A university laboratory studies water quality and fish behaviour in pools and fish ponds. It needs a robotic fish: a free-swimming robot that carries a pH electrode among live fish without a propeller that could hurt them. Students launch it by hand, steer it from the bank and service it between lessons. They need to charge it without opening it, and to cut its drives from outside without tools. With the drives dead it must stay afloat.

It works in fresh water at 5 to 30 °C. It must take the laboratory's pH electrode (M10 stud 20 mm long, 16 mm flange, tip 8 mm across and 19 mm long, coaxial lead with SMB plug), talk to its 433 MHz station throughout a run, use its approved 7.4 V lithium packs and charge from its 12 V supplies.

The maker is a university workshop with machine tools, sheet-metal, welding, wood and composites rooms, printers and an electronics bench. Outside firms supply castings, mouldings, powder printing, laser cutting, plating and circuit boards.

| Need | Target or limit |
|---|---|
| Number a year | 5 |
| Run on one charge, cruising | 1.5 h |
| Mean electrical power | 12 W |
| Sealing | IP68, taken as 1 m for 2 h |
| Cruising speed | 0.25 m/s |
| Turning | within a pool 3 m wide |
| Length, straight | at most 1,100 mm |
| Mass in air | at most 3.5 kg |
| Reach below the surface, everything included | at most 300 mm |
| Further sensors | 0.3 kg |
| Parts and outside work | at most €1,500 each |

## Design

**1. What the water asks**

At 0.25 m/s, with 0.01 m² of frontal area and a drag coefficient of 1, drag is ½ × 1000 × 0.25² × 0.01 = 0.31 N. Thrust is small; moving the body sideways sets the torques. Water at 1 m presses with only 0.1 bar. The hull's relief vents open at 0.7 bar from inside, so that is the sealing load.

**2. Two stiff hulls and a fin**

A soft moulded body looks most like a fish. But if a 3 litre skin gives by 2% it loses 60 g of lift, more than I can hold in reserve, and five a year don't pay for its mould. One hull with a driven fin is simplest, but a single joint can't move the fin sideways and set its angle independently. I choose two sealed hulls with an upright hinge between them (waist) and another at the fin (tail). A 15° waist swing carries the fin tips 411 × sin 15° = 106 mm sideways, while the tail sets the angle.

**3. The tube that mass and motor allow**

The fish must weigh about what it displaces. The hulls, 424 and 154 mm long, hold 2.55 litres in 75 mm tube. In 90 mm tube they would hold 3.68 litres and break the 3.5 kg limit. The waist motor with its bracket and screws is 64 mm high, too much to hide behind 63 mm tube. So it is 75 mm PVC with a 3 mm wall, which also lets radio through.

**4. Ends that students can open**

Each end has a turned acetal plug with two O-rings, held by three radial M3 screws outboard of the seals. The tube is bored to 69.4 mm over a 64.3 mm groove, which squeezes the 3 mm cord by 15%. At 0.7 bar the plug pushes with 265 N, or 88 N a screw. Glued caps would be cheaper but end all service.

**5. Motors in the water**

A motor in the dry hull needs a shaft seal at each joint, and a worn one floods the fish. I put IP68 hobby servos in flooded bays instead, so no turning shaft enters a hull. They also suit the price.

| | Waist | Tail |
|---|---|---|
| Peak / rated torque | 3.2 / 1.05 N m | 1.0 / 0.33 N m |
| Dash peak, estimated | 0.7 N m | 0.5 N m |
| Cruise peak, scaled by speed squared | 0.27 N m | 0.20 N m |
| Cruise speed / unloaded speed | 79 / 460 °/s | 131 / 350 °/s |

Cruising is 15° and 25° at 0.83 beats a second. Steering shifts both middles by up to 13°, giving 28° and 38°, inside the software limits of 30° and 40°.

**6. Hinges held at both ends**

A U-shaped aluminium yoke is screwed to the servo's horn above and turns below on a 5.9 mm stainless pin in a 6 mm acetal bush. The servo's own bearings would otherwise take all the side load.

Rubber stops act 5° outside the software limits. The rear hull and fin, 0.94 kg at an assumed 0.13 m and 8 rad/s, bring ½ × 0.94 × 0.13² × 8² = 0.5 J. The rubber takes that in 2.5 mm with about 7 N m. In the waist yoke's web, 32 × 3.42 mm, this gives a shear of 7000 / (0.31 × 32 × 3.42²) = 60 MPa, equivalent to 104 MPa against a yield of 193. Between its screw holes 20.6 mm remain: nominally 97 MPa, equivalent to 168.

**7. A fin that can be replaced**

The fin is 2 mm polypropylene, 136 mm long and 117 high, on a 6 mm stainless stem. Two screws release it.

**8. Floating high enough for radio**

Water soaks up 433 MHz, so the fish swims awash and slightly bow up. Most of the 173 mm quarter-wave aerial lies under the part of the front hull that should stay out of the water.

Lead inside would mean opening a hull for every trim. I tie 32 stainless nuts, 1.07 kg, outside on cable ties, and slide them into place before the ties are drawn tight. They cost drag. The centre of mass lies an estimated 12 mm below that of buoyancy: 2.96 × 9.81 × 0.012 = 0.35 N m a radian. Roll resonance is near 1.3 Hz, so the controller skips 1.0 to 1.9 beats a second.

**9. Power, stop and wires**

- A 7.4 V, 3,000 mAh pack holds 22.2 Wh.
- A capped socket at the waist feeds a charger inside from 12 V.
- A magnet key holds a reed switch closed; pulled out, it cuts logic and both drives.
- Seven wires cross the waist in slack loops, tied at both ends. Three serve the waist servo, four the rear hull. Plugs let hulls and servos part without cutting wires.
- A leak probe lies at the low rear end of each hull.

**10. Making five a year**

- Tubes: stock pipe, sawn and bored. Plugs, pins and stem: turned, then milled or drilled.
- Nose, jaw, collar, tail cap, cradles, tray discs, key and small brackets: printed in nylon powder. Their hollows and bosses would need moulds that five a year can't repay.
- Yokes: laser-cut and bent 5052 sheet, with pivot seats reamed.
- Fin, tray and rubber stops: cut from sheet.
- Boards: FR4, etched and soldered.
- Bought: servos, horns, pack, electrode, sealed connectors, vents, bushes, O-rings, magnet, nuts and screws.

**11. Assembly and service**

1. Fit inserts, bushes and rubber stops; fit seals and fittings to the plugs.
2. Build the tray with boards and battery on the front hull's rear plug, then add yoke and wire guide.
3. Fix the board that makes the tail servo's 6 V to the rear hull's front plug, then screw cradles and servos to both of that hull's plugs.
4. Close the tubes with vents open, fit the radial screws, test under vacuum, close the vents.
5. Tape the front hull's ends, and fit jaw and nose. Mate the tail servo's angled plug, then fit the tail cap. Mate the waist's angled plug in the open, then fit the collar over it.
6. Join the waist, then the tail, by pivot pin and horn screws, and connect the waist servo's in-line plug.
7. Bond on the key's socket, tie on the nuts and trim in a tank.

To open a hull, first clear the screws: peel off the tape on the front hull, or part the waist, cut the collar's cable tie and unscrew the collar at the rear hull's front end; at its tail end, cut the last tie of nuts. Warmth or a failing pack can leave pressure inside, and at 0.7 bar a freed plug would fly out with 265 N. So unscrew the hull's vent before any radial screw: the front hull's lies behind the nose, the rear hull's behind the collar and behind the tail cap, which comes off once the tail is parted. Then take out the three screws and twist a screwdriver in the tube's end notches.

**12. Check against the brief**

| Target | Verdict |
|---|---|
| 5 a year | Met: no piece needs a mould |
| 1.5 h at 12 W | 22.2 / 12 = 1.85 h with a new pack; power to be tested |
| IP68 | To be tested |
| 0.25 m/s; turn in 3 m | To be tested |
| Length 1,100 mm | Met: 910 mm |
| Mass 3.5 kg | Met: 2.96 kg trimmed; the planning figure of 3.15 kg is within the limit too, but would sink, so the fish is not ballasted to it |
| Reach 300 mm | About 260 mm at the wire loops, estimated; to be tested |
| Further sensors 0.3 kg | Weight met, if as much ballast comes off; there is no spare port for wires, so they must work by themselves outside, which the laboratory has yet to agree to; trim to be tested |
| Afloat with drives dead | Not shown yet: 3.01 litres of water at 30 °C lift 3.00 kg, against a calculated 2.96 kg; each fish must be weighed, and nuts taken off if it is heavier; trim to be tested |
| pH electrode | Met: M10 port, 16.8 mm opening for the 16 mm flange, SMB jack |
| 7.4 V pack | Drawn as 70 × 38 × 20 mm; the laboratory must confirm its packs' size |
| 12 V charging | Met: stepped down to the pack's 8.4 V |
| Stop without tools | Met: the key pulls out by hand |
| 433 MHz throughout a run | To be tested |
| Water at 5 to 30 °C | Lift counted at 30 °C; run time at 5 °C to be tested |
| Harmless to fish | Not yet: no propeller, but the wire loops can snag a fish and need a guard or a shorter run; pinching at the joints to be checked |
| Service between lessons | To be timed |
| €1,500 | Not costed, and must be priced before release; hobby servos, stock tube, printing and steel nuts serve it |

Trade-offs, not all settled:

- The reserve is only about 40 to 50 g, so a flooded hull sinks the fish. The leak probes stop the drives early, but not the water. This stays open: it needs more buoyancy or a recovery line, unless the laboratory takes the risk.
- The cradle passes the charge cap by 0.8 mm and the waist yoke's bend by 0.65 mm. Printed and bent parts can scatter by nearly as much, so both joints are swept by hand at assembly; where one rubs, the cradle's front is filed back.
- A dash exceeds the tail servo's rated torque. At 0.5 N m a straight torque-speed line leaves 175 °/s where the dash wants 209, so its swing may shrink. Dashes must stay short: a heat test has to set their length, and the controller to enforce it.
- The servo shafts carry any load along the hinges, so the fish is lifted by both hulls.
- The wire loops add drag and can snag, even on a fish. They need a guard or a shorter run, which isn't in the model yet.

design.py (build123d, millimetres) builds the pieces and their assembly, and ends with product, the parts list, where each made piece names the folder of its shop programs. Its other words: bodies: what moves as one, the first standing still; joins: how the copies of a body hold; joints: a tree, each at 0 in the pose drawn; holds_by: the pair that keeps a setting, or hand, or load; stops: copies that meet at the end of a range; followers: pushed along until they touch; cables: drawn only; order: each copy with the way it comes from, and how far; show: about six seconds of the product at work; stands: false if it is held, hung or bolted down; comes_out: pulls right out; limbs: a latch, tab or flap that bends as part of its piece; yearly: how many are made in a year; spec: the ratings, loads, sizes and flows of such a product; drives: what moves each axis; tools: tool points with their payload; balances: it walks, flies, swims or balances. Part 1 of 3:

FILE: design.py
"""Two-hull robotic fish: two sealed tubes, an open waist joint and a driven tail fin."""
import math

from build123d import *


# ---- Layout: x runs from the nose tip to the tail
DEPTH = 110  # hull axis above the lowest piece, the in-line plug; the fish floats, z = 0 is no real floor, and the wire loops hang below it
WAIST_POSE, TAIL_POSE = -13, -13  # the joints' angles from straight
WAIST_SWING, TAIL_SWING = 30, 40  # software limits, each way
STOP_MARGIN = 5  # the rubber stops lie so much further out
NOSE_L, FRONT_L = 50, 424
WEB = 25  # from a joint's axis to the outer face of its yoke
BAY = 42  # from a joint's axis to the plug that carries its servo
LINK = 238  # waist axis to tail axis
FRONT_END = NOSE_L + FRONT_L
WAIST_X = FRONT_END + WEB

# ---- Threads and fasteners
M3, M3_PITCH, M3_CLEAR, M3_HEAD_ROOM = 3, 0.5, 3.4, 6.4
M3_TAPPED, M3_DRILLED = 8.5, 10  # blind holes stay clear of the dry side
BUTTON_D, BUTTON_H, SUNK_D = 5.7, 1.65, 6.72  # ISO 7380 and ISO 10642 heads
SCREW_COLLAR_D, SCREW_COLLAR = 6.9, 0.5  # under an ISO 7380-2 head
M5, M5_PITCH = 5, 0.8
INSERT_L, INSERT_WALL, INSERT_TIGHT = 6, 0.5, 0.1  # heat-set inserts, drawn without the knurl that melts into the plastic
INSERT_HOLE = M3 + 2 * INSERT_WALL - INSERT_TIGHT
PORT, PORT_PITCH = 10, 1.5  # M10 for the penetrator, vents and probe
WASHER, WIDE_WASHER, WASHER_HOLE = (7, 0.5), (9, 0.8), 3.2  # ISO 7089 and ISO 7093

# ---- Tubes and plugs
HULL_D, BORE = 75, 69
R = HULL_D / 2
RELIEF_D, RELIEF_L = 70.6, 10  # wider than a fitted O-ring, which so passes the screw holes untouched
LAND_D, LAND_L, LEAD_ANGLE = 69.4, 29, 15  # bored H9 for the O-rings: it cleans up any raw bore from 68 to 69.3
PRY_NOTCH, PRY_CORNER = (2, 10), 1.7  # depth and width, two in each tube end, for a screwdriver's blade
FLANGE, STEP_D, STEP = 4, 71, 1.5  # the step centres the tail cap
NECK_OD, NECK_L = RELIEF_D - 0.2, 9  # fills the relief and backs the tube under the screws
SPIGOT_D, SPIGOT_L, SPIGOT_CHAMFER = LAND_D - 0.15, 28, 1
PLUG_L = FLANGE + SPIGOT_L
FLOOR, HOLLOW_D = 15, 57
CORD, RING_BORE = 3, 64  # O-ring 64 x 3, squeezed by 15%
GROOVE_W, GROOVE_D, GROOVES = 4, 64.3, (18, 24.5)
PILOT_D, PILOT = 10, 1.5  # centres jaw and cradles
PRINT_PLAY = 0.3  # round a printed fit
EDGE = 0.5  # broken edges and lead-ins
LEAD_L = (RELIEF_D - LAND_D) / 2 / math.tan(math.radians(LEAD_ANGLE))
TUBE_END = [(0, RELIEF_D / 2 + EDGE), (EDGE, RELIEF_D / 2), (RELIEF_L, RELIEF_D / 2), (RELIEF_L + LEAD_L, LAND_D / 2), (LAND_L, LAND_D / 2), (LAND_L + (LAND_D - BORE) / 2, BORE / 2)]
RADIAL_X, RADIAL_ANGLES = 11, (60, 180, 300)  # retaining screws, outboard of the seals; angles from the top
RADIAL_TAPPED, RADIAL_DRILLED, RADIAL_SUNK, SINK_D = 9, 10.5, 0.1, 6.9
FOOT_SQUARE, COVER_SQUARE, POST_Z = 24, 40, 18  # blind holes for yoke or cradle, for collar or cap, for the tray
FOOT_HOLES = [(y * FOOT_SQUARE / 2, z * FOOT_SQUARE / 2) for y in (-1, 1) for z in (-1, 1)]
COVER_HOLES = [(s * COVER_SQUARE / 2, -s * COVER_SQUARE / 2) for s in (-1, 1)]
POST_HOLES = [(0, s * POST_Z) for s in (-1, 1)]
PORT_Y, NOSE_PORT_Z = 22.5, 15
HULL_PORTS = [(s * PORT_Y, 0) for s in (-1, 1)]  # a D-hole for a socket, and a tapped port
NOSE_PORTS = [(0, s * NOSE_PORT_Z) for s in (-1, 1)]
FRONT_TUBE_L, REAR_TUBE_L = FRONT_L - 2 * FLANGE, LINK - 2 * BAY - 2 * FLANGE

# ---- Bought fittings in the ports
FITTING_D, FITTING_T, FITTING_AF, FITTING_H = 16, 3, 13, 8
SEAL_BORE, SEAL_CORD, SEAL_GROOVE_W, SEAL_GROOVE = 11, 1.5, 2, 1.15
FITTING_STUD = 20
CORE, WIRE, FLAT_LEAD, COAX = 1.3, 1.2, 1.3, 1.8  # over the insulation: single wires of 0.34 and 0.14 mm2, a core of a servo's lead, RG178
WAY_D, WAY_PITCH = 1.4, 1.8  # seven single wires lie potted in the penetrator's bore, in rows of 2, 3 and 2
WAY_ROW = WAY_PITCH * math.sin(math.radians(60))
M8, M8_PITCH, M8_SEAT, M8_THREAD = 8, 1, 6, 5  # the sockets' face, M8 A-coded to IEC 61076-2-104
SOCKET_STUD, SOCKET_PITCH, SOCKET_FLAT, SOCKET_NUT = 8, 0.75, 3.25, (10, 2)  # their stud, M8 x 0.75, has a flat in line with the face's key, and a back nut
D_HOLE_PLAY, D_HOLE_CORNER, NUT_ROOM = 0.15, 1.6, 15.5  # the D-hole aims the angled plug down within 5 degrees; a socket spanner goes over the nut
M8_NUT_D, M8_NUT_AF, M8_NUT_L, M8_PLUG_L, OUTLET_D, OUTLET_L = 10, 9, 7, 17, 7, 17  # angled plug and blanking cap
OUTLET_X = M8_PLUG_L - M8_NUT_D / 2
SMB_D, SMB_PITCH, SMB_STUD, SMB_AF, SMB_FLANGE, SMB_NUT, SMB_NOSE = 4.8, 0.8, 7, 6.35, 2, 1.6, (3.7, 5)  # SMB jack for the pH lead, 10-32 thread
PROBE_D, PROBE_L = 8, 19

# ---- Nose and jaw
NOSE_R, NOSE_WALL, TIP_R, JAW_L = 27, 2, 2, 43
JAW_PLATE = 2.5
NOSE_SCREW_X, NOSE_SCREW_Y, BOSS_D, JAW_SEAT = -13, 20, 9, 3
AIR_HOLE = 3  # lets the air out of flooded covers

# ---- Collar and tail cap
COLLAR_R, SLEEVE_D = 41, 76
COLLAR_FRONT, COLLAR_REAR, RIM_R = 32, 18, 39.6
HOOD_TOP, HOOD_W, HOOD_CORNER, HOOD_WALL = 51, 56, 8, 2.5
HOOD_RAKE, HOOD_SLOPE, HOOD_BLEND = 14, 9, 12  # its front leans forward at the top, its back is rounded and slopes down to the tube
RIM_NOTCH, RIM_NOTCH_ANGLE, RIM_NOTCH_R = (8, 20), 40, 3  # depth and width, and from the bottom: the yoke's fingers pass 3.7 clear of the rim
CAP_L, CAP_WALL, CAP_END_R, CAP_TAPER, CAP_CORNER = 31, 2, 34.5, 16, 5
CAP_WINDOW = (30, -31.5, 29.5)  # width, bottom and top of the opening for the servo; the yoke's fingers and the pivot pin swing into it
LUG_T, LUG_W = 4, 8

# ---- Standard servo: the ears' underside is z = 0, the output's axis is z, the long end at -x
SERVO_Z = 9  # the ears above the hull axis
SERVO_L, SERVO_W, SERVO_NEAR, SERVO_UP, SERVO_DOWN = 40.4, 20, 10.1, 10, 26.7
SERVO_MID = SERVO_NEAR - SERVO_L / 2
EARS_L, EAR_T, EAR_HOLE, EAR_PITCH = 54.5, 2.5, 4.4, (49.5, 10)
EAR_HOLES = [(SERVO_MID + x * EAR_PITCH[0] / 2, y * EAR_PITCH[1] / 2) for x in (-1, 1) for y in (-1, 1)]
NECK_D, NECK_TOP, SPLINE_D, SPLINE_TOP, SPLINE_TEETH, SPLINE_TAPPED = 13, 11.6, 5.9, 15.4, 25, 4.8
LEAD_Z = 4 - SERVO_DOWN
HORN_D, HORN_T, HORN_HUB, HORN_LOW, HORN_TOP, HORN_PCD = 20, 3, 9, 12.1, 16.6, 14
HORN_HOLES = [(HORN_PCD / 2 * math.cos(math.radians(a)), HORN_PCD / 2 * math.sin(math.radians(a))) for a in range(45, 360, 90)]

# ---- Cradle, in the servo's coordinates
CRADLE_W, CRADLE_FOOT, CRADLE_FLOOR, CRADLE_SWEEP, CRADLE_GAP = 27, 4, 6, 19.5, 0.5  # its front is rounded to pass the yoke's bend and the charge cap
CRADLE_TOP = -SERVO_DOWN - CRADLE_GAP  # of its floor
CRADLE_BOTTOM = CRADLE_TOP - CRADLE_FLOOR
FOOT_W, FOOT_CORNER, PORT_ROOM = 32, 4, 17.6
RIB_R, RIB_Z, RIB_X, RIB_Y = 1, (-4, -16), 16, 6  # crush ribs centre the case over the lower pivot
RIBS = [(SERVO_MID + sx * x, sy * y) for x, y in ((RIB_X, SERVO_W / 2 + RIB_R), (SERVO_L / 2 + RIB_R, RIB_Y)) for sx in (-1, 1) for sy in (-1, 1)]
LEAD_NOTCH, LEAD_SLOT, LEAD_WAY = (1.8, 5), 2, -18.5  # the lead slides down an open slot with its plug on, and turns aside under this height
SCREW_WAY_R, LEAD_Y = SCREW_COLLAR_D / 2 + PRINT_PLAY, FOOT_SQUARE / 2  # the lead then runs along the case, in the way of a foot screw
DUCT, DUCT_WALL, DUCT_SLIT = (-13, 9), 1.5, 1.1  # a springy cover keeps it there; it is pressed in edgewise through the slit
STOP_ANGLE, STOP_FLANK, STOP_END = 45, (12, 23), 31  # a rubber wedge under the floor; the yoke's fingers come to lie along its flanks
BUFFER_T, BUFFER_WALL, BUFFER_BACK, BUFFER_LIP = 5, 6, 3, (1, 1.2)  # 85 Shore A: it takes the 0.5 J of a hull that swings free in 2.5 mm, with 7 N m

# ---- Yokes and pivots
WAIST_SHEET, TAIL_SHEET = 3.42, 2.66
WAIST_BEND, TAIL_BEND = 4.3, 2.66  # inner radii
YOKE_IN = SERVO_Z + HORN_TOP  # half the clear height between the arms
HUB_R, HORN_CLEAR = 11, 6.2
FINGER_W, FINGER_CORNER, WAIST_FINGER, TAIL_FINGER = 10, 2, 25, 17.5
WAIST_YOKE_W, TAIL_YOKE_W = FOOT_W, 18
BUSH_BORE, BUSH_D, BUSH_L, BUSH_FLANGE, BUSH_T, BUSH_LEAD = 6, 8, 6, 12, 1, 0.3  # lower bearing, of acetal, which doesn't swell
PIN_SEAT, PIN_PILOT, PIN_D, PIN_L, PIN_CHAMFER = 8, (7.97, 2.5), 5.9, 9.5, 0.4  # piloted in the yoke's H7 seat; the journal has 0.1 of play
PIN_FLANGE_D, PIN_FLATS, PIN_FLANGE, PIN_PITCH = 22, 14, 2.5, 16  # the flats let it pass the collar's rim
PIN_HOLES = [(0, s * PIN_PITCH / 2) for s in (-1, 1)]

# ---- Wire clamps at the waist: on each hull seven wires pass the yoke's finger in a spiral wrap, which is tied into a spout
WRAP_D, WRAP_BORE, WRAP_ABOVE, WRAP_BELOW = 6.4, 5, 15, 8  # its length above and below the tie; it closes on the wires, and is drawn round
SPOUT_R, SPOUT_LIP, SPOUT_FREE = WRAP_D / 2 + 1.5, 1, 2.5  # a half pipe, free so far above and below the tie's middle, with a lip at its end
WRAP_TIE_W, WRAP_TIE_T, WRAP_TIE_HEAD = 2.5, 1, (3.6, 5, 4.7)
GUIDE_TIE = (12, -23.5, -31)  # from the front hull's rear face
GUIDE_SCREW, GUIDE_SHELF, GUIDE_CORNER = (-COVER_SQUARE / 2, -COVER_SQUARE / 2), 3, 3
COLLAR_TIE, THROAT = (-M8_SEAT - OUTLET_X, -PORT_Y, -39), 3  # under the angled plug; the bare wires pass the throat of the collar's eye, their wrap doesn't

# ---- Stem and fin, from the tail axis
FIN_T, FIN_Z, FIN_ROOT = 2, 18, 37
FIN_SHOULDER, FIN_WAIST, FIN_TIP, FIN_NOTCH = (14, 33), (66, 57), (146, 55), 104  # half the outline, from the root
FIN_TIP_R, FIN_NOTCH_R = 12, 14
FIN_HOLE, FIN_HOLES = 3.2, (9, 24)
STEM_D, STEM_FLAT, STEM_L = 6, 2, 42  # the flat's distance from its axis; length behind the yoke
STEM_Y = FIN_T / 2 + STEM_FLAT  # the rod lies along the fin's far side
STEM_FOOT_D, STEM_FOOT = 9, 2  # bears on the yoke
STUD_L, STUD_FLAT, STUD_PLAIN = 10, 1.9, 1.5  # M5 stud, keyed by a flat
STUD_PLAY = 0.1

# ---- Tray and boards
POST_L, POST_STUD, STANDOFF_L, STANDOFF_AF = 20, 6, 12, 5.5
DISC_D, DISC_T, DISC_RIM, DISC_SPOKE = 67.6, 3, 5, 9  # slides in the narrowest raw bore
AERIAL_D, AERIAL_Z = 1.5, 30  # the aerial's tip lies in a hole of the front disc
LEDGE_L, LEDGE_H, LEDGE_Y, LEDGE_Z = 10, 8, 17, -7
TRAY_L, TRAY_W, TRAY_T = 330, 66.4, 3  # its edges bear on the bore once it has sagged 2 mm
DISC_X = FLOOR + POST_L  # from a plug's wet face
TRAY_END = FRONT_END - DISC_X - DISC_T
TRAY_X, TRAY_TOP = TRAY_END - TRAY_L / 2, LEDGE_Z + TRAY_T
PCB_T, PCB_HOLE, PCB_MARGIN, PCB_CORNER = 1.6, 3.2, 4, 3
PCB_Z = TRAY_TOP + STANDOFF_L
BOARDS = {"power": (380, 80, 56), "controller": (255, 92, 50), "sensor": (152, 40, 36), "charger": (375, 56, 40)}  # middle along the hull, length, width
BOARD_Z = {name: PCB_Z for name in BOARDS} | {"charger": LEDGE_Z - STANDOFF_L - PCB_T}  # the charger hangs under the tray
SOCKETS = {  # keyed side-entry sockets: at the board's front (-1) or rear (1) edge, and how far across
    "power": {"battery": (-1, -11), "link": (-1, 7.5), "waist": (1, -12), "tail": (1, 2), "charge": (1, 14)},
    "controller": {"sensor": (-1, 1.5), "thermistor": (-1, -6.6), "leak": (-1, -13.7), "link": (1, 7.5), "aerial": (1, -13)},
    "sensor": {"probe": (-1, 0), "out": (1, 0)},
    "charger": {"thermistor": (-1, 0), "inlet": (1, 6), "pack": (1, -6)},
}
SOCKET_Z = PCB_T + 2.5
TAIL_BOARD = (66, 44)
TAIL_BOARD_HOLES = [((LEDGE_L - TAIL_BOARD[0]) / 2 - EDGE, s * LEDGE_Y) for s in (-1, 1)]
PROP_HOLE = (-TAIL_BOARD_HOLES[0][0], 0)  # for the prop under its free end
TAIL_SOCKETS = {"supply": (-10, -16), "signal": (-17, -5), "leak": (-17, 5)}  # keyed, top entry
TAIL_SERVO_SOCKET = (1, 13)  # side entry, at the rear edge: it faces the tube's open end, 45 away
BATTERY, BATTERY_X, BATTERY_R = (70, 38, 20), 270, 9
STRAP_PITCH, NOTCH_W, NOTCH = 36, 4.6, 5  # the straps lie in notches of the tray's edges
WIRE_WAYS, WIRE_WAY = (190, 320), (20, 32)  # openings in the tray: places, length and width
CHARGE_WAY_X, CHARGE_WAY = 426, (12, 18)  # and one for the charger's lead
THERMISTOR = (12, 5, 1.5)  # the charger's own, stuck under the pack's rear end
LEAK = (2, 16, 8)  # leak probe: thickness, width, height. The fish floats bow up, so each lies at the rear end of its hull, where 1 to 2 ml wet it

# ---- What is tied or stuck on outside
TAPE_W, TAPE_T = 50, 1
PATCH_X, PATCH_L, PATCH_T, PATCH_ANGLES = 185, 67, 0.3, (72, 160)  # angles from the bottom, up the near side
TIE_W, TIE_T, TIE_HEAD, TIE_HEAD_AT = 3.6, 1.2, (6.4, 6.2, 4.6), 118
NUTS = {10: (16, 8.4), 16: (24, 14.8), 20: (30, 18)}  # ISO 4032: across flats, height
NUT_PLAY = 0.4  # degrees between neighbours on a tie
# With its boards' parts, wires and threaded nuts the fish weighs 2.96 kg and displaces 3.01 litres. It floats 4 to 5 degrees bow up: the fin lies wholly
# under water, and the hull over the aerial is out. The last trim is made in a tank, by sliding a string of nuts before its tie is drawn tight.
ROWS = {  # nut size, nuts in a string, the strings' angles from the bottom, places along the hull
    "bow": (20, 2, (-58, 58), (143,)),
    "keel": (20, 3, (0,), (261,)),
    "belly": (20, 3, (0,), (296,)),
    "trim": (10, 2, (0,), (323,)),
    "key": (16, 2, (-60, 60), (348,)),
    "stern": (10, 2, (-57, 57), (71, 93, 158, 180)),
}
SPARE_TIE_X = 116
KEY_X, KEY_NOSE, KEY_GRIP, KEY_W, KEY_T, KEY_CORNER = 384, 17, 26, 24, 7.5, 3  # the magnet's place, and the key's length behind and ahead of it
KEY_Z, KEY_PLAY = R + 1.5, 0.2  # its underside clears the cable tie on the way out
KEY_EYE, KEY_EYE_X, KEY_DENT = 3, -21, 4  # for the lanyard and two fingertips
KEY_MOUTH, KEY_FLARE, KEY_WALL = -14, (3, 1), 2.2  # of its socket; length and rise of the flare
TONGUE, TONGUE_W, TONGUE_SLIT = (-8, 15), 12, 0.8  # a springy tongue in the socket's roof: root and tip
DETENT_X, DETENT, DETENT_FLAT = 12.5, 1, 0.6  # its ridge lies so deep in the key's groove; about 8 N in, 10 N out
MAGNET_D, MAGNET_T, POTTING = 20, 6, 0.3  # potted in epoxy
REED_X = KEY_X + 14  # where the field runs along the reed switch: 3.9 mT, over twice what closes it
INLINE_D, INLINE_L = 8, 44

LOW, HIGH = (Align.CENTER, Align.CENTER, Align.MIN), (Align.CENTER, Align.CENTER, Align.MAX)
WET_FACE = Plane(origin=(0, 0, 0), x_dir=(0, 1, 0), z_dir=(1, 0, 0))


def around(angle, radius):
    """(y, z) at an angle from the bottom, up the near side."""
    return -radius * math.sin(math.radians(angle)), -radius * math.cos(math.radians(angle))


def facing(x, y, z, way):
    """A place whose z axis points along x (way = 1) or against it."""
    return Location((x, y, z), (0, 90 * way, 0))


def radial(x, radius):
    """The places of the three retaining screws, z pointing outward."""
    return [Rot(a, 0, 0) * Pos(x, 0, radius) for a in RADIAL_ANGLES]


def blind_m3(tapped=M3_TAPPED, drilled=M3_DRILLED):
    Hole(M3 / 2, tapped)
    Cylinder((M3 - M3_PITCH) / 2, drilled, align=HIGH, mode=Mode.SUBTRACT)


def board_holes(name):
    _, length, width = BOARDS[name]
    return [(x * (length / 2 - PCB_MARGIN), y * (width / 2 - PCB_MARGIN)) for x in (-1, 1) for y in (-1, 1)]


# ======== Hulls
def tube(length):
    with BuildPart() as part:
        with BuildSketch():
            Polygon(*TUBE_END, *[(length - x, r) for x, r in TUBE_END[::-1]], (length, R), (0, R), align=None)
        revolve(axis=Axis.X)
        with Locations(*radial(RADIAL_X - FLANGE, R), *radial(length - RADIAL_X + FLANGE, R)):
            CounterSinkHole(M3_CLEAR / 2, SINK_D / 2, depth=HULL_D - BORE, counter_sink_angle=90)
        with BuildSketch(Plane.XZ):
            with Locations((0, 0), (length, 0)):
                RectangleRounded(2 * PRY_NOTCH[0], PRY_NOTCH[1], PRY_CORNER)
        extrude(amount=HULL_D, both=True, mode=Mode.SUBTRACT)
    return part.part


def make_front_tube():
    return tube(FRONT_TUBE_L)


def make_rear_tube():
    return tube(REAR_TUBE_L)


def d_hole():
    """For a socket's stud, the flat upward."""
    with BuildSketch() as sketch:
        Circle(SOCKET_STUD / 2 + D_HOLE_PLAY)
        with Locations((0, SOCKET_FLAT + D_HOLE_PLAY)):
            Rectangle(2 * SOCKET_STUD, SOCKET_STUD, align=(Align.CENTER, Align.MIN), mode=Mode.SUBTRACT)
        fillet(sketch.vertices().group_by(Axis.Y)[-1], D_HOLE_CORNER)
    return sketch.sketch


def plug(ports, wet_holes, dry_holes=(), inserts=(), sockets=()):
    """The wet face is x = 0 and the spigot points along x."""
    spigot, neck, hollow = SPIGOT_D / 2, NECK_OD / 2, HOLLOW_D / 2
    with BuildPart() as part:
        with BuildSketch():
            Polygon((PILOT, 0), (FLOOR, 0), (FLOOR, hollow), (PLUG_L, hollow), (PLUG_L, spigot - SPIGOT_CHAMFER), (PLUG_L - SPIGOT_CHAMFER, spigot),
                    (FLANGE + NECK_L + SPIGOT_CHAMFER, spigot), (FLANGE + NECK_L, neck), (FLANGE, neck), (FLANGE, R), (STEP, R), (STEP, STEP_D / 2), (EDGE, STEP_D / 2), (0, STEP_D / 2 - EDGE),
                    (0, PILOT_D / 2), (PILOT, PILOT_D / 2), align=None)
            with Locations(*[(x, GROOVE_D / 2) for x in GROOVES]):
                Rectangle(GROOVE_W, CORD, align=(Align.MIN, Align.MIN), mode=Mode.SUBTRACT)
        revolve(axis=Axis.X)
        with Locations(*[facing(0, y, z, -1) for y, z in ports]):
            Hole(PORT / 2, FLOOR + 1)
        for y, z in sockets:
            extrude(WET_FACE * Pos(y, z) * d_hole(), amount=FLOOR, dir=(1, 0, 0), mode=Mode.SUBTRACT)
            with Locations(facing(FLOOR, y, z, 1)):
                Cylinder(NUT_ROOM / 2, PLUG_L, align=LOW, mode=Mode.SUBTRACT)
        with Locations(*[facing(0, y, z, -1) for y, z in wet_holes], *[facing(FLOOR, y, z, 1) for y, z in dry_holes]):
            blind_m3()
        for y, z in inserts:
            with Locations(facing(0, y, z, -1)):
                Hole(INSERT_HOLE / 2, M3_TAPPED)
        with Locations(*radial(RADIAL_X, neck)):
            blind_m3(RADIAL_TAPPED, RADIAL_DRILLED)
    return part.part


def make_hull_plug():
    return plug(HULL_PORTS[1:], COVER_HOLES, POST_HOLES, FOOT_HOLES, HULL_PORTS[:1])


def make_nose_plug():
    return plug(NOSE_PORTS, FOOT_HOLES)


# ======== Nose, jaw, collar and tail cap, each in the coordinates of its plug
def ogive(length, wall=0):
    """Half the outline of a tangent ogive with a rounded tip, or of the room inside it."""
    arc = ((length - TIP_R) ** 2 + NOSE_R ** 2 - TIP_R ** 2) / (2 * (NOSE_R - TIP_R))
    turn = math.asin((length - TIP_R) / (arc - TIP_R))
    with BuildSketch() as sketch:
        with BuildLine():
            if wall:
                inner = arc - wall
                flank = CenterArc((0, NOSE_R - arc), inner, 90, math.degrees(math.acos((arc - NOSE_R + TIP_R) / inner)))
                Polyline(flank @ 1, ((flank @ 1).X, 0), (0, 0), flank @ 0)
            else:
                flank = CenterArc((0, NOSE_R - arc), arc, 90, math.degrees(turn))
                TangentArc(flank @ 1, (-length, 0), tangent=flank % 1)
                Polyline((-length, 0), (0, 0), flank @ 0)
        make_face()
    return sketch.sketch


def make_nose():
    with BuildPart() as part:
        revolve(ogive(NOSE_L), Axis.X, 180)
        revolve(ogive(NOSE_L, NOSE_WALL), Axis.X, 180, mode=Mode.SUBTRACT)
        with BuildPart(mode=Mode.PRIVATE) as bosses:
            with Locations(*[(NOSE_SCREW_X, s * NOSE_SCREW_Y, 0) for s in (-1, 1)]):
                Cylinder(BOSS_D / 2, NOSE_R, align=LOW)
            revolve(ogive(NOSE_L, NOSE_WALL / 2), Axis.X, mode=Mode.INTERSECT)
        add(bosses.part)
        with Locations(*[(NOSE_SCREW_X, s * NOSE_SCREW_Y, 0) for s in (-1, 1)]):
            Cylinder(INSERT_HOLE / 2, INSERT_L + 1, align=LOW, mode=Mode.SUBTRACT)
        with Locations((-2 * JAW_PLATE, 0, NOSE_R / 2)):
            Cylinder(AIR_HOLE / 2, NOSE_R, align=LOW, mode=Mode.SUBTRACT)
    return part.part


def make_jaw():
    """Guards the pH probe and carries the nose. Water comes in at the mouth and through the holes for the screws' key."""
    with BuildPart() as part:
        revolve(ogive(JAW_L), Axis.X, -180)
        revolve(ogive(JAW_L, NOSE_WALL), Axis.X, -180, mode=Mode.SUBTRACT)
        with BuildPart(mode=Mode.PRIVATE) as inside:
            with Locations(*[(NOSE_SCREW_X, s * NOSE_SCREW_Y, 0) for s in (-1, 1)]):
                Cylinder(BOSS_D / 2, NOSE_R, align=HIGH)
            Box(JAW_PLATE, 2 * NOSE_R, NOSE_R, align=(Align.MAX, Align.CENTER, Align.MAX))
            revolve(ogive(JAW_L, NOSE_WALL / 2), Axis.X, mode=Mode.INTERSECT)
        add(inside.part)
        with BuildSketch(WET_FACE):  # the back plate's upper half centres the nose
            Circle(NOSE_R - NOSE_WALL - PRINT_PLAY)
        extrude(amount=-JAW_PLATE)
        with Locations(facing(0, 0, 0, 1)):
            Cone(PILOT_D / 2 - PRINT_PLAY, PILOT_D / 2 - 2 * PRINT_PLAY, PILOT - PRINT_PLAY, align=LOW)
        with BuildSketch(WET_FACE):
            with Locations(*NOSE_PORTS):
                Circle(FITTING_D / 2 + 0.4)
            with Locations(*FOOT_HOLES):
                Circle(M3_CLEAR / 2)
        extrude(amount=-JAW_PLATE, mode=Mode.SUBTRACT)
        with BuildSketch(WET_FACE.offset(-JAW_PLATE)):
            with Locations(*[(y, z) for y, z in FOOT_HOLES if z < 0]):
                Circle(M3_HEAD_ROOM / 2)
        extrude(amount=-JAW_L, mode=Mode.SUBTRACT)
        with Locations(*[(NOSE_SCREW_X, s * NOSE_SCREW_Y, -JAW_SEAT) for s in (-1, 1)]):
            Cylinder(M3_CLEAR / 2, JAW_SEAT, align=LOW, mode=Mode.SUBTRACT)
            Cylinder(M3_HEAD_ROOM / 2, NOSE_R, align=HIGH, mode=Mode.SUBTRACT)
    return part.part


def cover_lugs(reach):
    """Two lugs that run from the screws on the plug out to a cover's wall."""
    with BuildSketch(WET_FACE) as sketch:
        with PolarLocations(math.hypot(*COVER_HOLES[0]), 2, start_angle=135):
            Circle(LUG_W / 2)
            Rectangle(reach - math.hypot(*COVER_HOLES[0]), LUG_W, align=(Align.MIN, Align.CENTER))
        with Locations(*COVER_HOLES):
            Circle(M3_CLEAR / 2, mode=Mode.SUBTRACT)
    return sketch.sketch


def hood_section(x, inset):
    """The collar's outline: round below, with straight flanks up to a flat top."""
    ring, corner = COLLAR_R - inset, HOOD_CORNER - inset
    y, z = HOOD_W / 2 - HOOD_CORNER, HOOD_TOP - HOOD_CORNER
    lean = math.atan2(z, y) - math.acos((ring - corner) / math.hypot(y, z))
    low, high = (ring * math.cos(lean), ring * math.sin(lean)), (y + corner * math.cos(lean), z + corner * math.sin(lean))
    with BuildSketch(WET_FACE.offset(x)) as sketch:
        with BuildLine():
            RadiusArc((0, -ring), (ring, 0), -ring)
            RadiusArc((ring, 0), low, -ring)
            Line(low, high)
            RadiusArc(high, (y, z + corner), -corner)
            Line((y, z + corner), (0, z + corner))
            mirror(about=Plane.YZ)
        make_face()
    return sketch.sketch


def spout(height):
    """A half pipe for a wrap along z, open toward -x. The tie's middle is z = 0."""
    with BuildPart() as part:
        with BuildSketch(Plane.XZ):
            with Locations((WRAP_D / 2, -SPOUT_FREE)):
                Rectangle(SPOUT_R - WRAP_D / 2, SPOUT_FREE + height, align=(Align.MIN, Align.MIN))
                Rectangle(SPOUT_R + SPOUT_LIP - WRAP_D / 2, SPOUT_LIP, align=(Align.MIN, Align.MAX))
        revolve(axis=Axis.Z)
        split(bisect_by=Plane.YZ)
    return part.part


def make_collar():
    """A flooded hood round the waist servo, slid over the rear tube's end. The wires leave by an eye in its underside."""
    eye_x, eye_y, tie_z = COLLAR_TIE
    clamp = spout(-tie_z - R / 2)
    with BuildPart() as part:
        extrude(hood_section(-COLLAR_FRONT, 0), amount=COLLAR_FRONT + COLLAR_REAR, dir=(1, 0, 0))
        extrude(hood_section(-COLLAR_FRONT, HOOD_WALL), amount=COLLAR_FRONT + COLLAR_REAR - HOOD_SLOPE - HOOD_WALL, dir=(1, 0, 0), mode=Mode.SUBTRACT)
        with BuildSketch(Plane.XZ) as trim:
            Polygon((COLLAR_REAR, COLLAR_R - 2), (COLLAR_REAR, HOOD_TOP + 1), (0, HOOD_TOP + 1), (0, HOOD_TOP), (COLLAR_REAR - HOOD_SLOPE, HOOD_TOP), align=None)
            fillet([v for v in trim.vertices() if v.X == COLLAR_REAR - HOOD_SLOPE], HOOD_BLEND)
            Polygon((-COLLAR_FRONT, HOOD_TOP), (-COLLAR_FRONT, -COLLAR_R - 1), (HOOD_RAKE - COLLAR_FRONT, -COLLAR_R - 1), align=None)
        extrude(amount=HULL_D, both=True, mode=Mode.SUBTRACT)
        with BuildSketch(WET_FACE.offset(-COLLAR_FRONT)):
            Circle(RIM_R)
        extrude(amount=COLLAR_FRONT + COLLAR_REAR)
        with Locations(COLLAR_TIE):
            add(clamp)
        with BuildSketch(WET_FACE.offset(-COLLAR_FRONT)):
            Circle(SLEEVE_D / 2)
        extrude(amount=COLLAR_FRONT + COLLAR_REAR, mode=Mode.SUBTRACT)
        with Locations(facing(COLLAR_REAR, 0, 0, -1)):
            Cone(SLEEVE_D / 2 + EDGE, SLEEVE_D / 2, EDGE, align=LOW, mode=Mode.SUBTRACT)
        extrude(cover_lugs(SLEEVE_D / 2 + 1), amount=LUG_T, dir=(-1, 0, 0))
        with Locations((-2 * LUG_T, 0, HOOD_TOP)):
            Hole(AIR_HOLE / 2, HOOD_TOP - R)
        with BuildSketch(*[Plane.XY.rotated((180 + s * RIM_NOTCH_ANGLE, 0, 0)) for s in (-1, 1)]):
            with Locations((-COLLAR_FRONT, 0)):
                RectangleRounded(2 * RIM_NOTCH[0], RIM_NOTCH[1], RIM_NOTCH_R)
        extrude(amount=2 * COLLAR_R, mode=Mode.SUBTRACT)
        with BuildSketch():
            with Locations((eye_x, eye_y)):
                Circle(WRAP_D / 2)
                Rectangle(COLLAR_FRONT, THROAT, align=(Align.MAX, Align.CENTER))
        extrude(amount=-2 * COLLAR_R, mode=Mode.SUBTRACT)
    return part.part


def make_wire_guide():
    """Screwed to the front hull's rear face, x = 0, against the yoke's edge, which keeps it from turning."""
    x, y, z = GUIDE_TIE
    inner, outer, top, bottom = -WAIST_YOKE_W / 2 - PRINT_PLAY, y - SPOUT_R, GUIDE_SCREW[1] + LUG_W / 2 + 1, z + SPOUT_FREE
    clamp = spout(SPOUT_FREE)
    with BuildPart() as part:
        with BuildSketch(WET_FACE) as foot:
            Polygon((outer, bottom), (inner, bottom), (inner, top), (outer, top), align=None)
            fillet(foot.vertices().group_by(Axis.Y)[-1], GUIDE_CORNER)
            with Locations(GUIDE_SCREW):
                Circle(M3_CLEAR / 2, mode=Mode.SUBTRACT)
        extrude(amount=LUG_T)
        with BuildSketch(Plane.XY.offset(bottom)):
            with Locations((0, y)):
                Rectangle(x, 2 * SPOUT_R, align=(Align.MIN, Align.CENTER))
            with Locations((x, y)):
                Circle(WRAP_D / 2, mode=Mode.SUBTRACT)
        extrude(amount=GUIDE_SHELF)
        with Locations(Location(GUIDE_TIE, (0, 0, 180))):
            add(clamp)
    return part.part


def make_tail_cap():
    """A flooded fairing round the tail servo, flush with the tube."""
    width, bottom, top = CAP_WINDOW
    seat = STEP_D / 2 + PRINT_PLAY
    with BuildPart() as part:
        with BuildSketch() as outline:
            Polygon((STEP, 0), (STEP, R), (CAP_TAPER - CAP_L, R), (-CAP_L, CAP_END_R), (-CAP_L, 0), align=None)
            fillet([v for v in outline.vertices() if v.X == -CAP_L and v.Y > 0], CAP_CORNER)
            fillet([v for v in outline.vertices() if v.X == CAP_TAPER - CAP_L], HULL_D / 2)
            Polygon((STEP, 0), (STEP, seat), (CAP_TAPER - CAP_L, seat), (CAP_CORNER - CAP_L, CAP_END_R - 1), (CAP_WALL - CAP_L, CAP_END_R - 4), (CAP_WALL - CAP_L, 0), align=None, mode=Mode.SUBTRACT)
        revolve(axis=Axis.X)
        extrude(cover_lugs(seat + EDGE), amount=LUG_T, dir=(-1, 0, 0))
        with BuildSketch(WET_FACE.offset(-CAP_L)):
            with Locations((0, (top + bottom) / 2)):
                RectangleRounded(width, top - bottom, 3)
            with Locations((-LEAD_Y, -LEAD_Y)):  # passes over the cradle's duct
                Circle(SCREW_WAY_R + DUCT_WALL + 2 * PRINT_PLAY)
            with Locations(*COVER_HOLES):
                Circle(M3_HEAD_ROOM / 2)
        extrude(amount=CAP_L - LUG_T, mode=Mode.SUBTRACT)
        with Locations((-LUG_T, 0, R)):
            Hole(AIR_HOLE / 2, CAP_WALL + 1)
    return part.part


# ======== Joints: both have the same cradle, horn, bush and pin
def wedge(inset, end):
    """The outline of the stop, its flanks so far inside the fingers' edges."""
    lean, aside = math.radians(STOP_ANGLE), FINGER_W / 2 + inset
    half = [(-s * math.cos(lean) - aside * math.sin(lean), s * math.sin(lean) - aside * math.cos(lean)) for s in STOP_FLANK]
    half.append((-end, half[-1][1]))
    with BuildSketch() as sketch:
        Polygon(*half, *[(x, -y) for x, y in half[::-1]], align=None)
        fillet(sketch.vertices(), EDGE)
    return sketch.sketch


def make_stop_buffer():
    """Stretched over the lip of the cradle's post."""
    outline, post = wedge(0, STOP_END), wedge(BUFFER_WALL, STOP_END - BUFFER_BACK)
    with BuildPart() as part:
        with BuildSketch():
            add(outline)
            add(post, mode=Mode.SUBTRACT)
        extrude(amount=BUFFER_T)
    return part.part


def make_cradle():
    """A box that holds a servo by its ears and carries the lower bush in its floor."""
    foot = Plane(origin=(-BAY, 0, -SERVO_Z), x_dir=(0, 1, 0), z_dir=(1, 0, 0))
    front, (lip, lip_t) = SERVO_NEAR + CRADLE_GAP, BUFFER_LIP
    with BuildPart() as part:
        with BuildSketch(Plane.XY.offset(CRADLE_BOTTOM)):
            Rectangle(2 * CRADLE_SWEEP, CRADLE_W)
            Circle(CRADLE_SWEEP, mode=Mode.INTERSECT)
            Rectangle(BAY, CRADLE_W, align=(Align.MAX, Align.CENTER))
        extrude(amount=-CRADLE_BOTTOM)
        with Locations((SERVO_MID, 0, 0)):
            Box(SERVO_L + 2 * CRADLE_GAP, SERVO_W + 2 * CRADLE_GAP, -CRADLE_TOP, align=HIGH, mode=Mode.SUBTRACT)
        chamfer(part.faces().sort_by(Axis.Z)[-1].inner_wires()[0].edges(), PRINT_PLAY)
        with Locations(*[(x, y, RIB_Z[0]) for x, y in RIBS]):
            Cylinder(RIB_R, RIB_Z[0] - RIB_Z[1], align=HIGH)
            Cone(RIB_R, RIB_R / 4, 3 * RIB_R, align=LOW)
        with BuildSketch():
            with Locations((front, 0)):
                RectangleRounded(2 * LEAD_NOTCH[0], LEAD_NOTCH[1], 1.2)
                Rectangle(CRADLE_SWEEP, LEAD_SLOT, align=(Align.MIN, Align.CENTER))
        extrude(amount=CRADLE_TOP, mode=Mode.SUBTRACT)
        with Locations((front, 0, CRADLE_TOP)):  # the lead's way out, open to the front and to one side
            Box(CRADLE_SWEEP, CRADLE_W, LEAD_WAY - CRADLE_TOP, align=Align.MIN, mode=Mode.SUBTRACT)
        with BuildSketch(foot.offset(BAY + DUCT[0])):  # the duct's cover
            with Locations((LEAD_Y, -LEAD_Y)):
                Circle(SCREW_WAY_R + DUCT_WALL)
            Rectangle(CRADLE_W, 2 * FOOT_W, mode=Mode.SUBTRACT)
            with Locations((CRADLE_W / 2, -LEAD_Y)):
                Rectangle(DUCT_SLIT, LEAD_Y, align=(Align.MIN, Align.MIN), mode=Mode.SUBTRACT)
        extrude(amount=DUCT[1] - DUCT[0])
        with BuildSketch(foot):
            RectangleRounded(FOOT_W, FOOT_W, FOOT_CORNER)
            with Locations(*HULL_PORTS):
                Circle(PORT_ROOM / 2, mode=Mode.SUBTRACT)
        extrude(amount=CRADLE_FOOT)
        with Locations(*[facing(CRADLE_FOOT - BAY, y, z - SERVO_Z, 1) for y, z in FOOT_HOLES]):  # the foot's screws, with a way for head and key
            Hole(M3_CLEAR / 2, CRADLE_FOOT)
            Cylinder(SCREW_WAY_R, 2 * BAY, align=LOW, mode=Mode.SUBTRACT)
        with Locations(*EAR_HOLES):  # room for the washers beside the foot
            Cylinder(WASHER[0] / 2 + 2 * PRINT_PLAY, FOOT_W, align=LOW, mode=Mode.SUBTRACT)
        with Locations(facing(-BAY, 0, -SERVO_Z, -1)):
            Cone(PILOT_D / 2 - PRINT_PLAY, PILOT_D / 2 - 2 * PRINT_PLAY, PILOT - PRINT_PLAY, align=LOW)
        extrude(Plane.XY.offset(CRADLE_BOTTOM) * wedge(BUFFER_WALL, STOP_END - BUFFER_BACK), amount=BUFFER_T, dir=(0, 0, -1))
        extrude(Plane.XY.offset(CRADLE_BOTTOM - BUFFER_T) * wedge(BUFFER_WALL - lip, STOP_END - BUFFER_BACK + lip), amount=lip_t, dir=(0, 0, -1))
        with Locations(*EAR_HOLES):
            Hole(INSERT_HOLE / 2, INSERT_L + 1)
        with Locations(Pos(0, 0, CRADLE_BOTTOM) * Rot(180, 0, 0)):  # H7 seat for the bush
            CounterSinkHole(BUSH_D / 2, BUSH_D / 2 + BUSH_LEAD, depth=CRADLE_FLOOR, counter_sink_angle=90)
    return part.part


def arm_outline(width, sheet, bend):
    """A yoke's arm: round at the joint's axis, running along x to the bend."""
    root = WEB - sheet - bend
    neck = root - sheet
    turn = math.atan2(width / 2, neck) + math.acos(HUB_R / math.hypot(neck, width / 2))
    touch = (HUB_R * math.cos(turn), HUB_R * math.sin(turn))
    with BuildSketch() as sketch:
        with BuildLine():
            Polyline(touch, (neck, width / 2), (root, width / 2), (root, -width / 2), (neck, -width / 2), (touch[0], -touch[1]))
            ThreePointArc((touch[0], -touch[1]), (-HUB_R, 0), touch)
        make_face()
    return sketch.sketch


def upper_arm(width, sheet, bend):
    with BuildSketch() as sketch:
        add(arm_outline(width, sheet, bend))
        Circle(HORN_CLEAR / 2, mode=Mode.SUBTRACT)
        with Locations(*HORN_HOLES):
            Circle(M3_CLEAR / 2, mode=Mode.SUBTRACT)
    return sketch.sketch


def lower_arm(width, sheet, bend, swing, finger):
    spread = swing + STOP_MARGIN + STOP_ANGLE
    with BuildSketch() as sketch:
        add(arm_outline(width, sheet, bend))
        with PolarLocations(finger / 2, 2, start_angle=180 - spread, angular_range=2 * spread, endpoint=True):
            RectangleRounded(finger, FINGER_W, FINGER_CORNER)
        fillet([v for v in sketch.vertices() if math.hypot(v.X, v.Y) < TAIL_FINGER - FINGER_CORNER], FINGER_CORNER)
    return sketch.sketch


def waist_web():
    with BuildSketch() as sketch:
        Rectangle(WAIST_YOKE_W, 2 * (YOKE_IN - WAIST_BEND))
        with Locations(*HULL_PORTS):
            Circle(PORT_ROOM / 2, mode=Mode.SUBTRACT)
        with Locations(*FOOT_HOLES):
            Circle(M3_CLEAR / 2, mode=Mode.SUBTRACT)
    return sketch.sketch


def keyhole():
    with BuildSketch() as sketch:
        Circle(M5 / 2 + STUD_PLAY)
        with Locations((-STUD_FLAT - STUD_PLAY, 0)):
            Rectangle(M5, 2 * M5, align=(Align.MAX, Align.CENTER), mode=Mode.SUBTRACT)
    return sketch.sketch


def tail_web():
    hole = keyhole()
    with BuildSketch() as sketch:
        Rectangle(TAIL_YOKE_W, 2 * (YOKE_IN - TAIL_BEND))
        with Locations((STEM_Y, FIN_Z)):
            add(hole, mode=Mode.SUBTRACT)
    return sketch.sketch


def yoke(width, sheet, bend, swing, finger, web):
    """A U of sheet about the joint's axis z, its web toward +x."""
    root, flat = WEB - sheet - bend, YOKE_IN - bend
    with BuildPart() as part:
        extrude(Plane.XY.offset(YOKE_IN) * upper_arm(width, sheet, bend), amount=sheet, dir=(0, 0, 1))
        extrude(Plane.XY.offset(-YOKE_IN) * lower_arm(width, sheet, bend, swing, finger), amount=sheet, dir=(0, 0, -1))
        extrude(WET_FACE.offset(WEB) * web, amount=sheet, dir=(-1, 0, 0))
        with BuildSketch(Plane.XZ):
            with Locations((root, flat)):
                Circle(bend + sheet)
                Circle(bend, mode=Mode.SUBTRACT)
                Rectangle(WEB, WEB, align=(Align.MIN, Align.MIN), mode=Mode.INTERSECT)
            mirror(about=Plane.XZ)
        extrude(amount=width / 2, both=True)
        with Locations(Pos(0, 0, -YOKE_IN - sheet) * Rot(180, 0, 0)):  # the pivot pin's seat and its two screws
            CounterSinkHole(PIN_SEAT / 2, PIN_SEAT / 2 + BUSH_LEAD, depth=2 * sheet, counter_sink_angle=90)
            with Locations(*PIN_HOLES):
                Hole(M3 / 2, 2 * sheet)
    return part.part


def make_waist_yoke():
    return yoke(WAIST_YOKE_W, WAIST_SHEET, WAIST_BEND, WAIST_SWING, WAIST_FINGER, waist_web())


def make_tail_yoke():
    return yoke(TAIL_YOKE_W, TAIL_SHEET, TAIL_BEND, TAIL_SWING, TAIL_FINGER, tail_web())


def make_pivot_pin():
    """A flanged stub, screwed under the yoke's lower arm. The flange bears on z = 0 and the journal points up."""
    flange, pilot, journal = PIN_FLANGE_D / 2, PIN_PILOT[0] / 2, PIN_D / 2
    with BuildPart() as part:
        with BuildSketch(Plane.XZ):
            Polygon((0, -PIN_FLANGE), (flange, -PIN_FLANGE), (flange, 0), (pilot, 0), (pilot, PIN_PILOT[1] - PIN_CHAMFER), (pilot - PIN_CHAMFER, PIN_PILOT[1]),
                    (journal, PIN_PILOT[1]), (journal, PIN_L - PIN_CHAMFER), (journal - PIN_CHAMFER, PIN_L), (0, PIN_L), align=None)
        revolve(axis=Axis.Z)
        Box(PIN_FLATS, 2 * PIN_FLANGE_D, 2 * PIN_L + 1, mode=Mode.INTERSECT)
        with Locations(*PIN_HOLES):
            Hole(M3_CLEAR / 2)
    return part.part


def make_stem():
    """The shoulder is x = 0. Both flats face -y: one keys the stud in the yoke, the fin lies on the other."""
    with BuildPart() as part:
        with BuildSketch():
            Polygon((-STUD_L, 0), (STEM_L, 0), (STEM_L, STEM_D / 2), (STEM_FOOT + 1, STEM_D / 2), (STEM_FOOT, STEM_D / 2 + 1), (STEM_FOOT, STEM_FOOT_D / 2), (0, STEM_FOOT_D / 2),
                    (0, M5 / 2), (EDGE - STUD_L, M5 / 2), (-STUD_L, M5 / 2 - EDGE), align=None)
        revolve(axis=Axis.X)
        with BuildSketch():
            with Locations((FIN_ROOT - WEB, -STEM_FLAT)):
                Rectangle(STEM_L, STEM_D, align=(Align.MIN, Align.MAX))
            with Locations((0, -STUD_FLAT)):
                Rectangle(STUD_L, STEM_D, align=(Align.MAX, Align.MAX))
        extrude(amount=STEM_D, both=True, mode=Mode.SUBTRACT)
        with Locations(*[Location((FIN_ROOT - WEB + x, 0, 0), (90, 0, 0)) for x in FIN_HOLES]):
            Hole(M3 / 2)
    return part.part


def make_fin():
    """Flat in the x-y plane, its root at the origin."""
    with BuildPart() as part:
        with BuildSketch() as outline:
            with BuildLine():
                root = TangentArc((0, 0), FIN_SHOULDER, tangent=(0, 1))
                flank = TangentArc(root @ 1, FIN_WAIST, tangent=root % 1)
                tip = TangentArc(flank @ 1, FIN_TIP, tangent=flank % 1)
                Line(tip @ 1, (FIN_NOTCH, 0))
                mirror(about=Plane.XZ)
            make_face()
            fillet(outline.vertices().group_by(Axis.X)[-1], FIN_TIP_R)
            fillet([v for v in outline.vertices() if abs(v.X - FIN_NOTCH) + abs(v.Y) < 0.01], FIN_NOTCH_R)
            with Locations(*[(x, 0) for x in FIN_HOLES]):
                Circle(FIN_HOLE / 2, mode=Mode.SUBTRACT)
        extrude(amount=FIN_T)
    return part.part


# ======== Inside the hulls
def make_tray_disc():
    """Slides in the tube. The back is x = 0; the ledge for the tray or the tail board points along x."""
    with BuildPart() as part:
        with BuildSketch(WET_FACE):
            Circle(DISC_D / 2)
            Circle(DISC_D / 2 - DISC_RIM, mode=Mode.SUBTRACT)
            Rectangle(DISC_SPOKE, DISC_D - DISC_RIM)
            with Locations((0, LEDGE_Z - LEDGE_H / 2)):
                Rectangle(DISC_D - 2 * DISC_RIM, LEDGE_H)
            with Locations(*POST_HOLES):
                Circle(M3_CLEAR / 2, mode=Mode.SUBTRACT)
            Circle(SMB_D / 2 + 0.1, mode=Mode.SUBTRACT)
            with Locations((0, AERIAL_Z)):
                Circle(AERIAL_D / 2 + PRINT_PLAY, mode=Mode.SUBTRACT)
        extrude(amount=DISC_T)
        chamfer([e for e in part.edges().filter_by(GeomType.CIRCLE) if abs(e.radius - DISC_D / 2) < 0.01], EDGE)
        with BuildSketch(Plane.XY.offset(LEDGE_Z)):
            with Locations(*[(DISC_T / 2 + LEDGE_L / 2, s * LEDGE_Y) for s in (-1, 1)]):
                Rectangle(DISC_T + LEDGE_L, LEDGE_L)
        extrude(amount=-LEDGE_H)
        with Locations(*[(DISC_T + LEDGE_L / 2, s * LEDGE_Y, LEDGE_Z) for s in (-1, 1)]):
            Hole(INSERT_HOLE / 2, INSERT_L + 1)
    return part.part


def make_board_prop():
    """Stands in the bore under the tail board's free end, and carries the leak probe. It lies as a tray disc does; its top stands against the board's edge."""
    with BuildPart() as part:
        with BuildSketch(WET_FACE):
            Circle(DISC_D / 2)
            with Locations((0, LEDGE_Z + PCB_T)):
                Rectangle(LEAK[1], DISC_D, align=(Align.CENTER, Align.MAX), mode=Mode.INTERSECT)
        extrude(amount=DISC_T)
        chamfer(part.edges().filter_by(GeomType.CIRCLE), EDGE)
        with Locations((DISC_T + LEDGE_L / 2, 0, LEDGE_Z)):
            Box(LEDGE_L, LEDGE_L, LEDGE_H, align=HIGH)
            Hole(INSERT_HOLE / 2, INSERT_L + 1)
    return part.part


def make_tray():
    holes = [(x * (TRAY_L - LEDGE_L) / 2, y * LEDGE_Y) for x in (-1, 1) for y in (-1, 1)]
    holes += [(BOARDS[name][0] - TRAY_X + x, y) for name in BOARDS for x, y in board_holes(name)]
    with BuildPart() as part:
        with BuildSketch():
            RectangleRounded(TRAY_L, TRAY_W, 3)
            with Locations(*holes):
                Circle(M3_CLEAR / 2, mode=Mode.SUBTRACT)
            with Locations((BATTERY_X - TRAY_X, 0)):
                with GridLocations(STRAP_PITCH, TRAY_W, 2, 2):
                    Rectangle(NOTCH_W, 2 * NOTCH, mode=Mode.SUBTRACT)
            with Locations(*[(x - TRAY_X, 0) for x in WIRE_WAYS]):
                RectangleRounded(*WIRE_WAY, 3, mode=Mode.SUBTRACT)
            with Locations((CHARGE_WAY_X - TRAY_X, 0)):
                RectangleRounded(*CHARGE_WAY, 3, mode=Mode.SUBTRACT)
        extrude(amount=TRAY_T)
    return part.part


def board(length, width, holes):
    with BuildPart() as part:
        with BuildSketch():
            RectangleRounded(length, width, PCB_CORNER)
            with Locations(*holes):
                Circle(PCB_HOLE / 2, mode=Mode.SUBTRACT)
        extrude(amount=PCB_T)
    return part.part


def make_power_board():
    return board(*BOARDS["power"][1:], board_holes("power"))


def make_controller_board():
    return board(*BOARDS["controller"][1:], board_holes("controller"))


def make_sensor_board():
    return board(*BOARDS["sensor"][1:], board_holes("sensor"))


def make_charger_board():
    return board(*BOARDS["charger"][1:], board_holes("charger"))


def make_tail_board():
    return board(*TAIL_BOARD, [*TAIL_BOARD_HOLES, PROP_HOLE])


def detent(play):
    """The section of the socket's ridge, or with play of the key's groove: flanks at 45 degrees."""
    low, rise, flat = KEY_Z + KEY_T - DETENT - play, DETENT + KEY_PLAY + play, DETENT_FLAT / 2
    with BuildSketch(Plane.XZ) as sketch:
        Polygon((DETENT_X - flat, low), (DETENT_X + flat, low), (DETENT_X + flat + rise, low + rise), (DETENT_X - flat - rise, low + rise), align=None)
    return sketch.sketch

def make_magnet_key():
    """Slides astern into its socket, so the water pushes it home, and lies over the reed switch; pulled out, it cuts the drives."""
    with BuildPart() as part:
        with BuildSketch(Plane.XY.offset(KEY_Z)):
            with Locations(((KEY_NOSE - KEY_GRIP) / 2, 0)):
                RectangleRounded(KEY_NOSE + KEY_GRIP, KEY_W, KEY_CORNER)
            with Locations(*[(KEY_EYE_X + 1, s * (KEY_W / 2 + KEY_DENT - 1)) for s in (-1, 1)]):
                Circle(KEY_DENT, mode=Mode.SUBTRACT)
            with Locations((KEY_EYE_X, 0)):
                Circle(KEY_EYE / 2, mode=Mode.SUBTRACT)
        extrude(amount=KEY_T)
        with BuildSketch(Plane.XZ):  # a ramp of 30 degrees lifts the tongue, and a chamfer finds the socket's floor
            ramp = (DETENT + KEY_PLAY) / math.tan(math.radians(30))
            Polygon((KEY_NOSE - ramp, KEY_Z + KEY_T), (KEY_NOSE, KEY_Z + KEY_T - DETENT - KEY_PLAY), (KEY_NOSE, KEY_Z + KEY_T), align=None)
            Polygon((KEY_NOSE - ramp, KEY_Z), (KEY_NOSE, KEY_Z), (KEY_NOSE, KEY_Z + DETENT + KEY_PLAY), align=None)
        extrude(amount=KEY_W, both=True, mode=Mode.SUBTRACT)
        extrude(detent(KEY_PLAY / 2), amount=KEY_W, both=True, mode=Mode.SUBTRACT)
        Cylinder(MAGNET_D / 2 + PRINT_PLAY, KEY_Z + POTTING + MAGNET_T, align=LOW, mode=Mode.SUBTRACT)
    return part.part


def make_key_socket():
    """A saddle, bonded to the tube with epoxy: a tunnel with a flared mouth, a closed end and a detent in its roof."""
    half, floor, roof = KEY_W / 2 + KEY_PLAY, KEY_Z - KEY_PLAY, KEY_Z + KEY_T + KEY_PLAY
    (flare, rise), (root, tip), end = KEY_FLARE, TONGUE, KEY_NOSE + KEY_WALL
    with BuildPart() as part:
        with BuildSketch(Plane.XY.offset(roof + KEY_WALL)):
            with Locations(((KEY_MOUTH + end) / 2, 0)):
                Rectangle(end - KEY_MOUTH, 2 * (half + KEY_WALL))
        extrude(amount=-2 * KEY_T)
        fillet([edge for edge in part.edges() if edge.center().X > KEY_MOUTH and edge.center().Z > R], KEY_CORNER)
        Cylinder(R, 4 * KEY_GRIP, rotation=(0, 90, 0), mode=Mode.SUBTRACT)
        with BuildSketch(WET_FACE.offset(KEY_MOUTH)):
            with Locations((0, (floor + roof) / 2)):
                Rectangle(2 * half, roof - floor)
        extrude(amount=KEY_NOSE - KEY_MOUTH, mode=Mode.SUBTRACT)
        for x, grow in ((KEY_MOUTH, rise), (KEY_MOUTH + flare, 0)):
            with BuildSketch(WET_FACE.offset(x)):
                with Locations((0, floor)):
                    Rectangle(2 * (half + grow), roof - floor + grow, align=(Align.CENTER, Align.MIN))
        loft(mode=Mode.SUBTRACT)
        extrude(detent(0), amount=TONGUE_W / 2, both=True)
        with BuildSketch(Plane.XY.offset(roof)):
            with Locations((root, 0)):
                Rectangle(tip - root + TONGUE_SLIT, TONGUE_W + 2 * TONGUE_SLIT, align=(Align.MIN, Align.CENTER))
                Rectangle(tip - root, TONGUE_W, align=(Align.MIN, Align.CENTER), mode=Mode.SUBTRACT)
        extrude(amount=KEY_WALL, mode=Mode.SUBTRACT)
    return part.part


# ======== Bought parts
def make_servo_case():
    with BuildPart() as part:
        with BuildSketch(Plane.XY.offset(-SERVO_DOWN)):
            with Locations((SERVO_MID, 0)):
                RectangleRounded(SERVO_L, SERVO_W, 1)
        extrude(amount=SERVO_UP + SERVO_DOWN)
        with BuildSketch(Plane.XY.offset(-2), Plane.XY.offset(LEAD_Z + 4)):  # gasket seams
            with Locations((SERVO_MID, 0)):
                Rectangle(SERVO_L + 1, SERVO_W + 1)
                RectangleRounded(SERVO_L - 0.6, SERVO_W - 0.6, 1, mode=Mode.SUBTRACT)
        extrude(amount=0.4, mode=Mode.SUBTRACT)
        with BuildSketch():
            with Locations((SERVO_MID, 0)):
                RectangleRounded(EARS_L, SERVO_W, 1.6)
            with Locations(*EAR_HOLES):
                Circle(EAR_HOLE / 2, mode=Mode.SUBTRACT)
        extrude(amount=EAR_T)
        with BuildSketch(Plane.XY.offset(SERVO_UP)):
            Circle(NECK_D / 2)
            with Locations((-8, 0)):
                Circle(5)
        extrude(amount=NECK_TOP - SERVO_UP)
        with Locations((0, 0, NECK_TOP)):
            Hole(SPLINE_D / 2 + 0.05, 2)
    return part.part


def make_servo_output():
    with BuildPart() as part:
        with Locations((0, 0, SPLINE_TOP)):
            Cylinder(SPLINE_D / 2, SPLINE_TOP - NECK_TOP + 2, align=HIGH)
            with PolarLocations(SPLINE_D / 2, SPLINE_TEETH):
                Box(0.6, 0.3, SPLINE_TOP - HORN_LOW, align=HIGH, mode=Mode.SUBTRACT)
            Hole(M3 / 2, SPLINE_TAPPED)
    return part.part


def make_horn():
    """Round aluminium horn for the 25-tooth spline."""
    with BuildPart() as part:
        with Locations((0, 0, HORN_TOP)):
            Cylinder(HORN_D / 2, HORN_T, align=HIGH)
            Cylinder(HORN_HUB / 2, HORN_TOP - HORN_LOW, align=HIGH)
            Hole(WASHER_HOLE / 2)
            with Locations(*HORN_HOLES):
                Hole(M3 / 2)
        with BuildSketch(Plane.XY.offset(SPLINE_TOP)):
            Circle(SPLINE_D / 2 + 0.02)
            with PolarLocations(SPLINE_D / 2 + 0.04, SPLINE_TEETH):
                Rectangle(0.6, 0.26, mode=Mode.SUBTRACT)
        extrude(amount=HORN_LOW - SPLINE_TOP, mode=Mode.SUBTRACT)
    return part.part


def make_bush():
    with BuildPart() as part:
        with Locations((0, 0, BUSH_T)):
            Cylinder(BUSH_D / 2, BUSH_L, align=HIGH)
        chamfer(part.edges().sort_by(Axis.Z)[0], 0.3)
        Cylinder(BUSH_FLANGE / 2, BUSH_T, align=LOW)
        Hole(BUSH_BORE / 2)
    return part.part


def fitting(height=FITTING_H, stud=PORT):
    """A threaded bulkhead fitting with a groove for its face ring; it bears on z = 0."""
    with BuildPart() as part:
        Cylinder(stud / 2, FITTING_STUD, align=HIGH)
        chamfer(part.edges().sort_by(Axis.Z)[0], 0.8)
        Cylinder(FITTING_D / 2, FITTING_T, align=LOW)
        with BuildSketch():
            RegularPolygon(FITTING_AF / 2, 6, major_radius=False)
        extrude(amount=height)
        with BuildSketch():
            Circle(SEAL_BORE / 2 + SEAL_GROOVE_W - 0.1)
            Circle(SEAL_BORE / 2 - 0.1, mode=Mode.SUBTRACT)
        extrude(amount=SEAL_GROOVE, mode=Mode.SUBTRACT)
    return part.part


def make_lead_penetrator():
    with BuildPart() as part:
        add(fitting())
        Hole(WAY_D / 2)
        with PolarLocations(WAY_PITCH, 6, start_angle=90):
            Hole(WAY_D / 2)
    return part.part


def make_bulkhead_socket():
    with BuildPart() as part:
        add(fitting(M8_SEAT, SOCKET_STUD))
        Cylinder(M8 / 2, M8_SEAT + M8_THREAD, align=LOW)
        chamfer(part.edges().sort_by(Axis.Z)[-1], EDGE)
        with Locations((SOCKET_FLAT, 0, 0)):
            Box(SOCKET_STUD, SOCKET_STUD, FITTING_STUD, align=(Align.MIN, Align.CENTER, Align.MAX), mode=Mode.SUBTRACT)
    return part.part


def make_socket_cap():
    with BuildPart() as part:
        Cylinder(M8_NUT_D / 2, M8_NUT_L + 2, align=LOW)
        chamfer(part.edges().filter_by(GeomType.CIRCLE), PRINT_PLAY)
        Cylinder(M8 / 2, M8_THREAD + 1, align=LOW, mode=Mode.SUBTRACT)
    return part.part


def make_angle_plug():
    """Its nut bears on z = 0, and the wires leave along x."""
    with BuildPart() as part:
        with BuildSketch():
            Circle(M8_NUT_D / 2)
            RegularPolygon(M8_NUT_AF / 2, 6, major_radius=False, mode=Mode.INTERSECT)
        extrude(amount=M8_NUT_L)
        Cylinder(M8_NUT_AF / 2 - 0.1, M8_PLUG_L, align=LOW)
        fillet(part.edges().sort_by(Axis.Z)[-1], 1)
        with Locations(facing(0, 0, OUTLET_X, 1)):
            Cylinder(OUTLET_D / 2, OUTLET_L, align=LOW)
        Cylinder(M8 / 2, M8_THREAD + 1, align=LOW, mode=Mode.SUBTRACT)
    return part.part


def make_probe_socket():
    with BuildPart() as part:
        with BuildSketch():
            RegularPolygon(SMB_AF / 2, 6, major_radius=False)
        extrude(amount=SMB_FLANGE)
        Cylinder(SMB_D / 2, SMB_STUD, align=HIGH)
        Cylinder(SMB_NOSE[0] / 2, SMB_FLANGE + SMB_NOSE[1], align=LOW)
    return part.part


def make_vent():
    return fitting()


def make_ph_probe():
    with BuildPart() as part:
        add(fitting())
        Cylinder(PROBE_D / 2, PROBE_L - PROBE_D / 2, align=LOW)
        with Locations((0, 0, PROBE_L - PROBE_D / 2)):
            Sphere(PROBE_D / 2 - 0.5)
    return part.part


def make_leak_probe():
    with BuildPart() as part:
        with BuildSketch(WET_FACE):
            with Locations((0, LEAK[2] / 2 + 1.5 - DISC_D / 2)):
                RectangleRounded(*LEAK[1:], 2)
        extrude(amount=LEAK[0])
    return part.part
